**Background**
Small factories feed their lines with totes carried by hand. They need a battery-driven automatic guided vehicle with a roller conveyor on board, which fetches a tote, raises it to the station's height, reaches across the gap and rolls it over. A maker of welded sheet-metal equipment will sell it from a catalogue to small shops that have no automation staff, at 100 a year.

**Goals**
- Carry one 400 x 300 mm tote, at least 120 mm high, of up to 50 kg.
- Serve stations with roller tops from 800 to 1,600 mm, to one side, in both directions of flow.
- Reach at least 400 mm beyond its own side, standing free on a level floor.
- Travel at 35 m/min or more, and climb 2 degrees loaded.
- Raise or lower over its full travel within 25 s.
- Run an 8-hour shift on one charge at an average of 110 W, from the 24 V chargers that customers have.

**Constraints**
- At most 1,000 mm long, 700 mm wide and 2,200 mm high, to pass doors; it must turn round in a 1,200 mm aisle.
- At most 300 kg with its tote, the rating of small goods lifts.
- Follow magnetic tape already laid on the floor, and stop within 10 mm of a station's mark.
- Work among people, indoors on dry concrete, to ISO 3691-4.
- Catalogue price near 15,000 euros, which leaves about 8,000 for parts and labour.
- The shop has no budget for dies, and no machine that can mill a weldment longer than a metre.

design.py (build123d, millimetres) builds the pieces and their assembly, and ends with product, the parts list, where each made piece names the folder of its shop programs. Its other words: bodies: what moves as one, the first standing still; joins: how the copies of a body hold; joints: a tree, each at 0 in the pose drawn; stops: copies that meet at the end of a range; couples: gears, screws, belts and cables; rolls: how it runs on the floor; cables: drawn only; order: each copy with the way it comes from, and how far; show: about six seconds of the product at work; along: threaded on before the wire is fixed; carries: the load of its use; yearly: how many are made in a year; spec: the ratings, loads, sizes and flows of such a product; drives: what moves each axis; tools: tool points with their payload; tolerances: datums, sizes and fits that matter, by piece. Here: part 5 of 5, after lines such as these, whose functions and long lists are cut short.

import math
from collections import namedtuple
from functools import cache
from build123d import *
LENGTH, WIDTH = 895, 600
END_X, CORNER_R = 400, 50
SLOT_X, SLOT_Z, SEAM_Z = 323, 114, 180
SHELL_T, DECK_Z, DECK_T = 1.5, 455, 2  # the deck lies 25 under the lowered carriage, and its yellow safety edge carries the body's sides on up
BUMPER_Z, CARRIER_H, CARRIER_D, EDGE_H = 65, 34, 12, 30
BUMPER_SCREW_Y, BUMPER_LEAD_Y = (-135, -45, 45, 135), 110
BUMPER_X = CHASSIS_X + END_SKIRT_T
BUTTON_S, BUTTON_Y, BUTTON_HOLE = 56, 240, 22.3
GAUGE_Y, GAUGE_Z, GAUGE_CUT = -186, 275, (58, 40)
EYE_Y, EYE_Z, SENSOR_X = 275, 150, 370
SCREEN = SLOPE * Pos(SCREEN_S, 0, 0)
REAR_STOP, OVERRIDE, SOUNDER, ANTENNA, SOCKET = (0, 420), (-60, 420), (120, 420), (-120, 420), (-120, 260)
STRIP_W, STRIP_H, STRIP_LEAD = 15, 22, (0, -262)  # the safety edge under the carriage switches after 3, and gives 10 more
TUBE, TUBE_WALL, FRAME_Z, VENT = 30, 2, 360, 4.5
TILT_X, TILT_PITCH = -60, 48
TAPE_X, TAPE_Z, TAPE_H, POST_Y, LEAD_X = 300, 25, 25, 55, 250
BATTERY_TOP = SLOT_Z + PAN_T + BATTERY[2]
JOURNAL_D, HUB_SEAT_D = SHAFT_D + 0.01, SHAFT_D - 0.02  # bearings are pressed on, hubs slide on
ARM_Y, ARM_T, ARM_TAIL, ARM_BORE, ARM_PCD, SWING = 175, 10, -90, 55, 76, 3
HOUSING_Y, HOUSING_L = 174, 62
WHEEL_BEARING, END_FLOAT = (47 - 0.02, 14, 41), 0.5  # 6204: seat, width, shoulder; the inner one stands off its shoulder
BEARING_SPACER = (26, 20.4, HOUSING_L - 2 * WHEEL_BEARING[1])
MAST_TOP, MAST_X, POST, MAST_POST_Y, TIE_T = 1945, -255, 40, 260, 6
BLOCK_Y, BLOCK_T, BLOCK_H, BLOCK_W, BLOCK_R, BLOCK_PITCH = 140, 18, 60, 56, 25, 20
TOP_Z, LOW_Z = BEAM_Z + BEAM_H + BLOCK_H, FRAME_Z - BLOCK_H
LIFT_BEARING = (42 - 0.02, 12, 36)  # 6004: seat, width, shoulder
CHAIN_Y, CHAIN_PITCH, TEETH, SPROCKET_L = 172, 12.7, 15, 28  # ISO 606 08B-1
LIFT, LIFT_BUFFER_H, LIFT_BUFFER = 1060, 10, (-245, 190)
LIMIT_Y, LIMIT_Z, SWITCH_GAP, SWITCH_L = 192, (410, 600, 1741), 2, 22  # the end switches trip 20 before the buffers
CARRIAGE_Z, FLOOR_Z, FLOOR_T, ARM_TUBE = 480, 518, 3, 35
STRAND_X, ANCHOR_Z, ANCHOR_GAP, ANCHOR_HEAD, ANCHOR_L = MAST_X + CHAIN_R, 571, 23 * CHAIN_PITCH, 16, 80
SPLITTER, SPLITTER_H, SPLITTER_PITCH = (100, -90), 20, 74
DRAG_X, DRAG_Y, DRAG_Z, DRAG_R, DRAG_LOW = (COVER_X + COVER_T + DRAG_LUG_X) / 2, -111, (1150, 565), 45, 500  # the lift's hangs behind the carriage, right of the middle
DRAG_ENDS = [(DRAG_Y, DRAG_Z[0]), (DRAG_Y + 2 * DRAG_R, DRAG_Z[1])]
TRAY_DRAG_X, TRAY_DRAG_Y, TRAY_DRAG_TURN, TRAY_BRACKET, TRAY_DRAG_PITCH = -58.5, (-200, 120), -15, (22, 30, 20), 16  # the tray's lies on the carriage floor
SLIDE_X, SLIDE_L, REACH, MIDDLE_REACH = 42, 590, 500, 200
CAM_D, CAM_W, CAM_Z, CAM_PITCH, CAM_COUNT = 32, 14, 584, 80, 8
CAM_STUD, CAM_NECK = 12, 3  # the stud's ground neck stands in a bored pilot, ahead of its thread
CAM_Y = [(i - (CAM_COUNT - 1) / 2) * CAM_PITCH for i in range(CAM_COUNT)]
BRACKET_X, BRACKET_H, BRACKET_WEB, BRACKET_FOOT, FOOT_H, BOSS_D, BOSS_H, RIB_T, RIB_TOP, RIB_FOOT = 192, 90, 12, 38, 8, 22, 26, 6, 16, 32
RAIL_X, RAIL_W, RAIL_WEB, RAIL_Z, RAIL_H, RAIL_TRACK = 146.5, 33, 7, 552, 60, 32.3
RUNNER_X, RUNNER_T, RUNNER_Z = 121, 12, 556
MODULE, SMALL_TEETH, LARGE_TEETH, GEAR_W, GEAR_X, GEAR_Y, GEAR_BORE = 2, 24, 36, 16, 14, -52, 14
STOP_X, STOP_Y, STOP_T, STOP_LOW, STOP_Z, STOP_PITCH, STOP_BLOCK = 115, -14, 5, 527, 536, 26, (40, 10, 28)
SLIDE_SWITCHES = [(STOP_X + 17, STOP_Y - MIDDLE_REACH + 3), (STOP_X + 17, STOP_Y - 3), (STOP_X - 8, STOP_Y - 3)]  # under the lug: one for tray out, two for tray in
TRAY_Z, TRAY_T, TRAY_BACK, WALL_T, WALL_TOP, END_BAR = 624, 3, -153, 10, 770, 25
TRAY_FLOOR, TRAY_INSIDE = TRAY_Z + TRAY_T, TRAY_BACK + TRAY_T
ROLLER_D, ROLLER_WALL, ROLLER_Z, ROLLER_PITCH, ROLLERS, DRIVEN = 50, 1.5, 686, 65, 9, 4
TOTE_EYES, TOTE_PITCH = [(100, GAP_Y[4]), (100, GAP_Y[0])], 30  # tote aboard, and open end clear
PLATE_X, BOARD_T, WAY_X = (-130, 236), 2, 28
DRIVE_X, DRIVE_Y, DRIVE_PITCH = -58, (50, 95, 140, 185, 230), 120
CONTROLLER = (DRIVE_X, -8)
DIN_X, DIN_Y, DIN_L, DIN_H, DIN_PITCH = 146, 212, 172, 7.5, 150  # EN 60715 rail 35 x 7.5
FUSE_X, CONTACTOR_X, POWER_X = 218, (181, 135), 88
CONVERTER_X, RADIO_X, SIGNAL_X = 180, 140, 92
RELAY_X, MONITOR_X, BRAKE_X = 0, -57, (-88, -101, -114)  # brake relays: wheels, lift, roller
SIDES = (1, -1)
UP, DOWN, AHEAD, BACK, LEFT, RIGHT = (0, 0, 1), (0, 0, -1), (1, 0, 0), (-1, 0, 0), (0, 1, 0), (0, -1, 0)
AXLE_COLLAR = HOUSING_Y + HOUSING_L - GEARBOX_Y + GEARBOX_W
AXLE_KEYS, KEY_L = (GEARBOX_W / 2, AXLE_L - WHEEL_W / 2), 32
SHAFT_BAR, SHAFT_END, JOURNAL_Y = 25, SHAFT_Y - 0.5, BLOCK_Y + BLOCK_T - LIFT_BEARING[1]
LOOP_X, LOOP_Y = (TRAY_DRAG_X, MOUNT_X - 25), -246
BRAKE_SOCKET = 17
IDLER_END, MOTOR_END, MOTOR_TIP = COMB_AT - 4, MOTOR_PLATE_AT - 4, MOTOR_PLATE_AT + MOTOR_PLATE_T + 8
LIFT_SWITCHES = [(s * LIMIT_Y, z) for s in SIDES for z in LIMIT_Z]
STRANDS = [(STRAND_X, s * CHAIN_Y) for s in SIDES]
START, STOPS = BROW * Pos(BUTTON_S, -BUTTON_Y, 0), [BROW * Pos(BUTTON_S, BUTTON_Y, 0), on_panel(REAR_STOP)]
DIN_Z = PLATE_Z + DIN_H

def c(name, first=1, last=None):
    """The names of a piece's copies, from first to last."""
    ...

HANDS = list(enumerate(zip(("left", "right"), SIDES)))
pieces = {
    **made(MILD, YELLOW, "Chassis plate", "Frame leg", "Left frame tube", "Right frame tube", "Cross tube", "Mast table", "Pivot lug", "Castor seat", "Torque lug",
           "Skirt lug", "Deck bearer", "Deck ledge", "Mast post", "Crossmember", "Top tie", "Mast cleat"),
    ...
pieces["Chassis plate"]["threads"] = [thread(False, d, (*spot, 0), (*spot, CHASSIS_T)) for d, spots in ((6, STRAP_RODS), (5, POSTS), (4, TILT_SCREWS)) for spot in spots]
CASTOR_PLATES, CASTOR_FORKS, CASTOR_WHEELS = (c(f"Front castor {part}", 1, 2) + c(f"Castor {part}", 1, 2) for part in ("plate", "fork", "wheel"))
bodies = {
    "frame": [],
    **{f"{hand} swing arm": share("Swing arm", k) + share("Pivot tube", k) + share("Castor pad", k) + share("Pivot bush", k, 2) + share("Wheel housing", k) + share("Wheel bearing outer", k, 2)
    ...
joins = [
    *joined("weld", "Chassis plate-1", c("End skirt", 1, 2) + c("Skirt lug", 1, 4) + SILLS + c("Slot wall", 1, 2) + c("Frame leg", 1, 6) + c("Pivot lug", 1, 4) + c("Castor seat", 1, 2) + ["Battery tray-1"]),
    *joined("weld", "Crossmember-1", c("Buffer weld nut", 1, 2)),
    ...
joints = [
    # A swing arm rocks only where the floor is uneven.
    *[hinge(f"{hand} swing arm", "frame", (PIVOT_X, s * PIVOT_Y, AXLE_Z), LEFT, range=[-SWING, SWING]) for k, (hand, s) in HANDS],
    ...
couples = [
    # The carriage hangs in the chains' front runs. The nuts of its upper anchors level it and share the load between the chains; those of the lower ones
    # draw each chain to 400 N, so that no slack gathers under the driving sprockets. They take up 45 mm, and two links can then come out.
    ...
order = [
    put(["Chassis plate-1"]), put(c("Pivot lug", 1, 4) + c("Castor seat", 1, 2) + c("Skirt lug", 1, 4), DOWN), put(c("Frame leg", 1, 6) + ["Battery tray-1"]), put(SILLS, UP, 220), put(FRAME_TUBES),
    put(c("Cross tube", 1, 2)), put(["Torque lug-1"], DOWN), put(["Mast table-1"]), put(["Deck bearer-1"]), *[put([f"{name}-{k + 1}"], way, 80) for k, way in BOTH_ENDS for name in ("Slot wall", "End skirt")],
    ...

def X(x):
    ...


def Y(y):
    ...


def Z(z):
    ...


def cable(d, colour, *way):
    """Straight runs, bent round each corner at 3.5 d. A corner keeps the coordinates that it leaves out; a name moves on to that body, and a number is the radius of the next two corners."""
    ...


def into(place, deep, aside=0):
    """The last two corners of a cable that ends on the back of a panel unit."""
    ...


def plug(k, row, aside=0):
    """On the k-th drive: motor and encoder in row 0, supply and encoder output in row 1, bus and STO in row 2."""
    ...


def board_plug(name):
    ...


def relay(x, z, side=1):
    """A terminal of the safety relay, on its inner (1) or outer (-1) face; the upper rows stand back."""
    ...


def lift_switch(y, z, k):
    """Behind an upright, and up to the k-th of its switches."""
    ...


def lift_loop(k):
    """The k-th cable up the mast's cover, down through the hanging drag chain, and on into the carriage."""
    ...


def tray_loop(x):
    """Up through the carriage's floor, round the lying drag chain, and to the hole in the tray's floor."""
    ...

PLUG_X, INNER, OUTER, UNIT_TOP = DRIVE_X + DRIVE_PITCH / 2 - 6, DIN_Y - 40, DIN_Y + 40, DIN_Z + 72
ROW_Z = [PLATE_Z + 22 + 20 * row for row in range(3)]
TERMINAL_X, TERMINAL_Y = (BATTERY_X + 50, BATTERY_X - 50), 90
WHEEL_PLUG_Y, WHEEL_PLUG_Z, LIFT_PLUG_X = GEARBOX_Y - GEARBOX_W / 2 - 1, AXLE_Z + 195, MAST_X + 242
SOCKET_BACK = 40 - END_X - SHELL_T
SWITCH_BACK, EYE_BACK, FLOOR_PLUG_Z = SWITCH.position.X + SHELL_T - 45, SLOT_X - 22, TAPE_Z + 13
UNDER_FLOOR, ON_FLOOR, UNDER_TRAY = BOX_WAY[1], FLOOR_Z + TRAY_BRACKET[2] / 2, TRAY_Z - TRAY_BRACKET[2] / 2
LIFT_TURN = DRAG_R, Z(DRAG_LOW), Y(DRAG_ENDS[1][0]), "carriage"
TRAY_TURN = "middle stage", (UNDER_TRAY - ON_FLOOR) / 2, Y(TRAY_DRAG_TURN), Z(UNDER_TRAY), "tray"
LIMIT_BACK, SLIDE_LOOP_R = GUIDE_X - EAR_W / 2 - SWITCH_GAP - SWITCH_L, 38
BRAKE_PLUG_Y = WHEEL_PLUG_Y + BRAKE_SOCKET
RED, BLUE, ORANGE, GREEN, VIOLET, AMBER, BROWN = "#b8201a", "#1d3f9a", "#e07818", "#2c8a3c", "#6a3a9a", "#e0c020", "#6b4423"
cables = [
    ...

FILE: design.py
    cable(8, RED, (CONTACTOR_X[0] + 8, INNER, 404), Y(142), X(CONTACTOR_X[1] - 8), Y(INNER)),
    cable(8, RED, (CONTACTOR_X[1] + 12, OUTER, 396), Y(282), X(POWER_X), Y(OUTER)),
    cable(8, BLUE, (TERMINAL_X[1], TERMINAL_Y, BATTERY_TOP + 14), Z(384), Y(INNER)),
    cable(6, BLUE, (SOCKET_BACK, SOCKET[0] + 6, SOCKET[1]), X(-335), (None, -53, 235), X(46), Z(BATTERY_TOP + 9), X(TERMINAL_X[1]), Y(TERMINAL_Y - 11)),
    cable(6, RED, (SOCKET_BACK, SOCKET[0] - 6, SOCKET[1]), X(-325), (None, -63, 235), X(53), Y(150), X(FUSE_X - 10), (FUSE_X + 9, 143, 330), Z(400), Y(INNER)),
    # Drive rail; no cable but its own crosses the battery, which lifts straight out
    cable(8, "black", (POWER_X + 14, INNER, ROW_Z[1] + 8), Y(134), X(45), Y(DRIVE_Y[0]), plug(0, 1)),
    cable(8, "black", (POWER_X + 1, INNER, ROW_Z[1] - 11), Y(134), X(43), (20, DRIVE_Y[1], ROW_Z[1]), plug(1, 1)),
    cable(8, "black", (POWER_X - 14, INNER, ROW_Z[1]), Y(DRIVE_Y[2] + 3), plug(2, 1, 3)),
    *[cable(6, "black", (POWER_X - 23, DRIVE_Y[k] + 6, ROW_Z[1]), plug(k, 1, 6)) for k in (3, 4)],
    # Wheel and lift motors
    cable(7, ORANGE, plug(0, 0, -7), X(WAY_X), Z(332), Y(-40), "right swing arm", (14, -WHEEL_PLUG_Y, None), Z(WHEEL_PLUG_Z)),
    cable(5, GREEN, plug(0, 0, 7), X(WAY_X), Z(315), Y(-10), "right swing arm", (-14, -WHEEL_PLUG_Y, None), Z(WHEEL_PLUG_Z)),
    cable(5, GREEN, plug(1, 0, -7), X(WAY_X), Z(322), (None, 60, 286), Y(-14), Z(LOW_Z - 50), X(LIFT_PLUG_X)),
    cable(7, ORANGE, plug(1, 0, 7), X(WAY_X), Z(320), (None, 54, LOW_Z - 50), Y(14), X(LIFT_PLUG_X)),
    cable(5, GREEN, plug(2, 0, -7), X(WAY_X), Z(350), "left swing arm", (-14, WHEEL_PLUG_Y, 305), Z(WHEEL_PLUG_Z)),
    cable(7, ORANGE, plug(2, 0, 7), X(WAY_X), Z(340), "left swing arm", (14, WHEEL_PLUG_Y, 290), Z(WHEEL_PLUG_Z)),
    *[cable(4, GREEN, plug(k, 1, -11), X(12 + 4 * k), (None, DRIVE_Y[k] - 41, 416), Y(-148 - 4 * k), X(MONITOR_X - 14 + 14 * k), Y(-INNER)) for k in range(3)],
    # Brakes: from the power terminals to their relays, and on to the motors; the roller's joins its motor cable at the plug
    *[cable(3, BROWN, (POWER_X - 23, 196, 372 + 3 * k), X(48), Y(-160), X(x), Y(-INNER)) for k, x in enumerate(BRAKE_X)],
    cable(4, BROWN, (BRAKE_X[0] + 3, -INNER, 381), Y(-157), X(0), (21, -142, None), Z(325), "right swing arm", (0, -BRAKE_PLUG_Y, 300), Z(WHEEL_PLUG_Z)),
    cable(4, BROWN, (BRAKE_X[0] - 3, -INNER, 385), Y(-152), X(20), Y(-60), Z(346), Y(100), "left swing arm", (0, BRAKE_PLUG_Y, 305), Z(WHEEL_PLUG_Z)),
    cable(4, BROWN, (BRAKE_X[1], -INNER, 389), Y(-156), X(36), Y(-92), Z(LOW_Z - 50 + BRAKE_SOCKET), Y(0), X(LIFT_PLUG_X)),
    cable(3, BROWN, (BRAKE_X[2], -INNER, 393), Y(-152), X(38), Y(DRIVE_Y[4] - 24), (None, *plug(4, 0, 6)[1:]), X(PLUG_X)),
    # The front runs of the lift chains, from each sprocket to the pin of its anchor; their links aren't drawn
    *[{**cable(12, "black", *way), "finish": "blackened steel"} for strand in STRANDS for way in (
        ["lower shaft", (*strand, LOW_Z), "frame", Z(FRAME_Z), "carriage", Z(ANCHOR_Z - ANCHOR_GAP / 2)], [(*strand, TOP_Z), "carriage", Z(ANCHOR_Z + ANCHOR_GAP / 2)])],
    # The two drag chains, between their brackets; their links are drawn as thick cables
    cable(15, "black", (DRAG_X, *DRAG_ENDS[0]), *LIFT_TURN, Z(DRAG_Z[1])),
    cable(14, "black", "carriage", (TRAY_DRAG_X, TRAY_DRAG_Y[0] + TRAY_BRACKET[1] / 2, ON_FLOOR), *TRAY_TURN, Y(TRAY_DRAG_Y[1] + TRAY_BRACKET[1] / 2 - REACH)),
    # Through the lift's drag chain, then in a short loop to the middle stage, and through the other to the tray
    cable(5, "black", plug(4, 0, -6), X(24), Z(446), X(-160), *lift_loop(0), *tray_loop(5), Z(TRAY_FLOOR + 22), X(TRAY_INSIDE + MOTOR_TIP + 17.5), Y(-REACH), Z(ROLLER_Z), X(TRAY_INSIDE + MOTOR_TIP)),
    cable(5, "black", plug(3, 0, -6), X(24), Z(440), X(-150), *lift_loop(1), X(LOOP_X[1]), (None, -150, UNDER_FLOOR - 16), Y(LOOP_Y - 4), Z(FLOOR_Z + 6),
          "middle stage", SLIDE_LOOP_R, Y(5), Z(FLOOR_Z + 6 + 2 * SLIDE_LOOP_R), Y(GEAR_Y - MIDDLE_REACH + 134)),
    cable(5, AMBER, relay(-28, 433), *lift_loop(2), X(SPLITTER[0] - 15)),
    *[cable(4, "grey", "carriage", (SPLITTER[0] - 15, SPLITTER[1] - 12 - 12 * k, UNDER_FLOOR), X(50 + 10 * k), Y(-150 - 6 * k), *tray_loop(-5 * k)[:1], (None, -200, UNDER_FLOOR - 16), *tray_loop(-5 * k)[2:],
            Z(TRAY_FLOOR + 16), Y(y - REACH), X(x - 10)) for k, (x, y) in enumerate(TOTE_EYES)],
    *[cable(4, colour, "carriage", (SPLITTER[0] + 15, SPLITTER[1] + aside, UNDER_FLOOR), *way, (*spot, UNDER_FLOOR - 15), Z(STOP_LOW - SWITCH_GAP - SWITCH_L))
      for spot, colour, aside, way in zip(SLIDE_SWITCHES, ("grey", AMBER, AMBER), (-24, 0, 24), ([X(132)], [X(140)], [X(130), (None, -44, UNDER_FLOOR - 15)]))],
    # Logic rail
    cable(8, RED, (CONTACTOR_X[0] - 12, OUTER, 410), Y(282), X(FUSE_X + 8), Y(OUTER)),
    cable(4, RED, (FUSE_X - 8, INNER, 408), Y(152), X(238), Y(-132), X(CONVERTER_X + 8), Y(-INNER)),
    cable(4, BLUE, (POWER_X + 20, INNER, 376), Y(152), X(238), Y(-140), Z(414), X(CONVERTER_X - 8), Y(-INNER)),
    cable(4, "black", (END_X - 28, GAUGE_Y, GAUGE_Z), X(340), Z(378), X(262), Y(-272), X(CONVERTER_X + 10), Y(-OUTER)),
    cable(5, "black", (CONVERTER_X - 8, -OUTER, 395), Y(-272), X(SIGNAL_X + 20), Y(-OUTER)),
    cable(4, "black", (SIGNAL_X + 8, -OUTER, 382), Y(-268), X(RADIO_X), Y(-OUTER)),
    cable(5, "black", (SIGNAL_X - 4, -OUTER, 404), Y(-272), X(RELAY_X + 28), Y(-OUTER)),
    # Bus and radio
    cable(5, VIOLET, (SIGNAL_X - 28, -195, ROW_Z[1]), X(44), Y(CONTROLLER[1] - 20), X(PLUG_X)),
    cable(5, VIOLET, (SIGNAL_X - 24, -INNER, 401), Y(-150), X(30), (*board_plug("Supply")[:2], None), board_plug("Supply")),
    cable(4, VIOLET, (PLUG_X, CONTROLLER[1] + 20, ROW_Z[2]), X(12), Y(DRIVE_Y[0] - 7), X(PLUG_X)),
    *[cable(4, VIOLET, plug(k, 2, 7), X(12), Y(DRIVE_Y[k + 1] - 7), X(PLUG_X)) for k in range(4)],
    cable(4, VIOLET, (SIGNAL_X + 20, -INNER, 395), Y(-148), Z(317), X(250), Y(-42), *into(SCREEN, 25, -42)),
    cable(4, VIOLET, (SIGNAL_X + 8, -INNER, 395), Y(-148), Z(180), X(LEAD_X), Y(0), Z(FLOOR_PLUG_Z), X(TAPE_X - 15)),
    cable(4, VIOLET, (SIGNAL_X - 8, -INNER, 395), Y(-148), Z(195), X(44), Y(-10), X(-LEAD_X), Z(FLOOR_PLUG_Z), X(15 - TAPE_X)),
    cable(4, VIOLET, (SIGNAL_X - 20, -INNER, 395), Y(-148), Z(205), X(44), Y(10), X(-120), Z(FLOOR_PLUG_Z), X(-40)),
    cable(5, "#3a78c8", (PLUG_X, CONTROLLER[1], ROW_Z[0]), X(43), Y(-154), X(RADIO_X), Y(-INNER)),
    cable(3, "black", (RADIO_X, -228, DIN_Z + 60), Z(447), X(-150), (None, *ANTENNA), X(20 - END_X - SHELL_T)),
    # Into the safety relay
    cable(4, AMBER, relay(28, 386, -1), Y(-290), X(280), Z(250), Y(BUTTON_Y), X(into(STOPS[0], 42)[0][0]), *into(STOPS[0], 42)),
    *[cable(4, AMBER, relay(x, 435), Y(-146 + 6 * k), X(-180 + 10 * k), (None, *spot), X(42 - END_X - SHELL_T)) for k, (x, spot) in enumerate(((-22, REAR_STOP), (-16, OVERRIDE)))],
    cable(4, AMBER, relay(22, 374, -1), Y(-284), X(276), Z(235), Y(-240), (LEAD_X, -200, 200), Y(BUMPER_LEAD_Y), Z(BUMPER_Z), X(BUMPER_X + 7)),
    cable(4, AMBER, relay(26, 400), Y(-146), Z(280), Y(-240), X(-190), Z(200), Y(-BUMPER_LEAD_Y), X(-LEAD_X), Z(BUMPER_Z), X(-BUMPER_X - 7)),
    cable(4, AMBER, relay(16, 391, -1), Y(-284), X(304), Z(265), Y(-150), Z(EYE_Z), Y(-5), X(SENSOR_X - 24)),
    cable(4, AMBER, relay(32, 400), Y(-146), Z(272), Y(-245), X(-304), Z(EYE_Z), Y(5), X(24 - SENSOR_X)),
    cable(4, AMBER, relay(STRIP_LEAD[0] - RELAY_X, 432, -1), Y(STRIP_LEAD[1]), Z(DECK_Z)),
    cable(4, AMBER, relay(32, 408), Y(-56), Z(SLOT_Z + 16), Y(0), X(TILT_X + 18)),
    *[cable(4, AMBER, relay(-30 + 8 * k, LIMIT_Z[0] + 6 * k, -1), *lift_switch(*spot, k)) for k, spot in enumerate(LIFT_SWITCHES[3:])],
    *[cable(4, AMBER, relay(-10 + 6 * k, z), Y(-146 + 5 * k), X(-144 + 5 * k), *lift_switch(*spot, k)) for k, (spot, z) in enumerate(zip(LIFT_SWITCHES, (LIMIT_Z[0], 426, 430)))],
    # Out of it: contactors, brake relays, and STO
    *[cable(4, AMBER, relay(27 + s * 3, 434), Y(160 - s * 4), X(x), Y(DIN_Y - 23)) for x, s in zip(CONTACTOR_X, SIDES)],
    *[cable(3, AMBER, relay(-30 + 6 * k, 392, -1), Y(-264 - 4 * k), X(x), Y(-OUTER)) for k, x in enumerate(BRAKE_X)],
    *[cable(4, AMBER, relay(16 + 4 * k, ROW_Z[2]), Y(y), X(PLUG_X)) for k, y in enumerate(DRIVE_Y)],
    # Sensors, start button and sounder
    *[cable(4, "grey", board_plug(name), Z(398), X(WAY_X), Z(288 + 5 * k), Y(-165 - 15 * k), *way) for k, (name, way) in enumerate((
        ("Front obstacle", [X(298), Z(EYE_Z), Y(0), X(SENSOR_X - 24)]), ("Front left", [X(286), Z(215), Y(EYE_Y), Z(EYE_Z), X(EYE_BACK)]),
        ("Start", [X(into(START, 42)[0][0]), Y(-BUTTON_Y), *into(START, 42)]), ("Front right", [X(284), Y(-EYE_Y), Z(EYE_Z), X(EYE_BACK)])))],
    *[cable(4, "grey", board_plug(name), Z(396), X(-205), *way) for name, way in (
        ("Rear left", [Z(185), X(-284), Y(EYE_Y), Z(EYE_Z), X(-EYE_BACK)]), ("Rear obstacle", [Z(EYE_Z), X(-298), Y(0), X(24 - SENSOR_X)]),
        ("Rear right", [Z(185), X(-284), Y(-EYE_Y), Z(EYE_Z), X(-EYE_BACK)]))],
    cable(4, "grey", board_plug("Sounder"), Z(SOUNDER[1]), X(-156), Y(SOUNDER[0]), X(40 - END_X - SHELL_T)),
]


def seats(d, size, *heights):
    """Round seats on a piece's z axis, held to a band on the size as drawn."""
    return [{"at": [0, 0, z], "d": d, "size": size} for z in heights]


def faces(place, *points):
    return [{"at": list(point), "place": place} for point in points]


def pilots(*points):
    """The bored pilots of a row of cam followers, in line to 0.05 either way."""
    return [{"at": list(point), "d": CAM_STUD, "size": "H7", "position": 0.1} for point in points]


def held(*features):
    return {"general": "ISO 2768-mK", "features": [feature for some in features for feature in some]}


# js6 on a journal is 20.003 to 20.017, as k6; h6 on a hub's seat leaves 0.02 to 0.05 of play in its H7 bore.
LIFT_SHAFT_FITS = seats(JOURNAL_D, "js6", *[s * (JOURNAL_Y + LIFT_BEARING[1] / 2) for s in SIDES]) + seats(HUB_SEAT_D, "h6", *[s * CHAIN_Y for s in SIDES])
tolerances = {
    "Wheel housing": held(seats(WHEEL_BEARING[0], "H7", WHEEL_BEARING[1] / 2, HOUSING_L - WHEEL_BEARING[1] / 2),
                          faces(0.1, (22, 0, WHEEL_BEARING[1] + END_FLOAT), (22, 0, HOUSING_L - WHEEL_BEARING[1]))),
    "Bearing spacer": held(faces(0.05, (12, 0, BEARING_SPACER[2]))),
    "Wheel axle": held(seats(JOURNAL_D, "js6", AXLE_COLLAR - HOUSING_L / 2), seats(HUB_SEAT_D, "h6", *AXLE_KEYS)),
    "Bearing block": held(seats(LIFT_BEARING[0], "H7", BLOCK_T - LIFT_BEARING[1] / 2)),
    "Lower shaft": held(LIFT_SHAFT_FITS),
    "Top shaft": held(LIFT_SHAFT_FITS),
    # The followers have 0.3 of play in their tracks; their pilots take 0.1 of it at most, and the flanks 0.06.
    "Slide rail": held(faces(0.03, *[(s * (RAIL_W + RAIL_WEB) / 4, 0, CAM_Z - RAIL_Z + k * RAIL_TRACK / 2) for s in SIDES for k in SIDES])),
    "Ribbed bracket": held(pilots(*[(y, CAM_Z - FLOOR_Z, BOSS_H - CAM_NECK / 2) for y in CAM_Y])),
    "Runner": held(pilots(*[((RUNNER_T - CAM_NECK) / 2, y, CAM_Z - TRAY_Z) for y in CAM_Y])),
    # Uprights and slide are set parallel on a gauge, and the holes for their spring pins are then reamed through both pieces.
    "together": [["Mast foot", "Mast table"], ["Ribbed bracket", "Carriage floor"], ["Slide rail", "Cross plate"], ["Runner", "Tray floor"]],
}

TRAY_TOP = ROLLER_Z + ROLLER_D / 2

product = {
    "name": "AGV with lifting roller conveyor",
    "yearly": 100,
    "pieces": pieces,
    "bodies": bodies,
    "joins": joins,
    "joints": joints,
    "couples": couples,
    "stops": [
        *[{"joint": f"{hand} swing arm", "at": -SWING, "between": [f"Castor pad-{k + 1}", "Chassis plate-1"]} for k, (hand, s) in HANDS],
        *[{"joint": f"{hand} swing arm", "at": SWING, "between": [f"Swing arm-{k + 1}", "Chassis plate-1"]} for k, (hand, s) in HANDS],
        {"joint": "lift", "at": 0, "between": ["Roller plate-1", "Lift buffer-1"]},
        {"joint": "lift", "at": LIFT, "between": ["Roller plate-1", "Lift buffer-3"]},
        {"joint": "slide", "at": 0, "between": ["Stop lug-1", "Rubber buffer-1"]},
        {"joint": "slide", "at": MIDDLE_REACH, "between": ["Stop lug-1", "Rubber buffer-2"]},
        {"joint": "tray slide", "at": 0, "between": ["Rubber buffer-4", "Stop post-1"]},
        {"joint": "tray slide", "at": REACH - MIDDLE_REACH, "between": ["Rubber buffer-3", "Stop post-1"]},
    ],
    "rolls": {"along": list(AHEAD), "wheels": [[f"{hand} wheel", f"Drive wheel-{k + 1}"] for k, (hand, s) in HANDS] + [[f"castor wheel {k + 1}", wheel] for k, wheel in enumerate(CASTOR_WHEELS)]},
    "drives": [
        *[{"joint": f"{hand} wheel", "by": [f"Wheel motor-{k + 1}", f"Wheel motor output-{k + 1}"], "rated": 15, "peak": 40, "speed": 510, "brake": True} for k, (hand, s) in HANDS],
        {"joint": "lift", "by": ["Lift motor-1", "Lift motor output-1"], "rated": 1800, "peak": 3000, "speed": 95, "brake": True},
        {"joint": "slide", "by": ["Slide motor-1", "Slide motor output-1"], "rated": 350, "peak": 600, "speed": 60},  # the tray goes 2.5 times as fast: 140 N at 150 mm/s
        {"joint": f"roller {DRIVEN + 1}", "by": ["Roller motor-1", "Motor roller shell-1"], "rated": 1.8, "peak": 4, "speed": 460, "brake": True},
    ],
    "tools": [{"on": "Roller motor-1", "at": [SLIDE_X + 18, -REACH, TRAY_TOP], "payload_kg": 50}],
    "carries": [{"on": c("Roller tube", 2, 7) + ["Motor roller shell-1"], "newtons": 490}],
    "cables": cables,
    "tolerances": tolerances,
    "order": order,
    "show": [
        {"move": {f"roller {DRIVEN + 1}": -720}, "seconds": 0.8},
        {"move": {"slide": MIDDLE_REACH}, "seconds": 1},
        {"move": {"roll": 400}, "seconds": 1.2},
        {"move": {"lift": 900}, "seconds": 1.6},
        {"move": {"slide": 0}, "seconds": 1},
        {"move": {f"roller {DRIVEN + 1}": 0}, "seconds": 0.8},
    ],
    "spec": {"size": [LENGTH, None, MAST_TOP], "grams": 185000, "volts": 24, "watts": 110, "run_hours": 8},
}
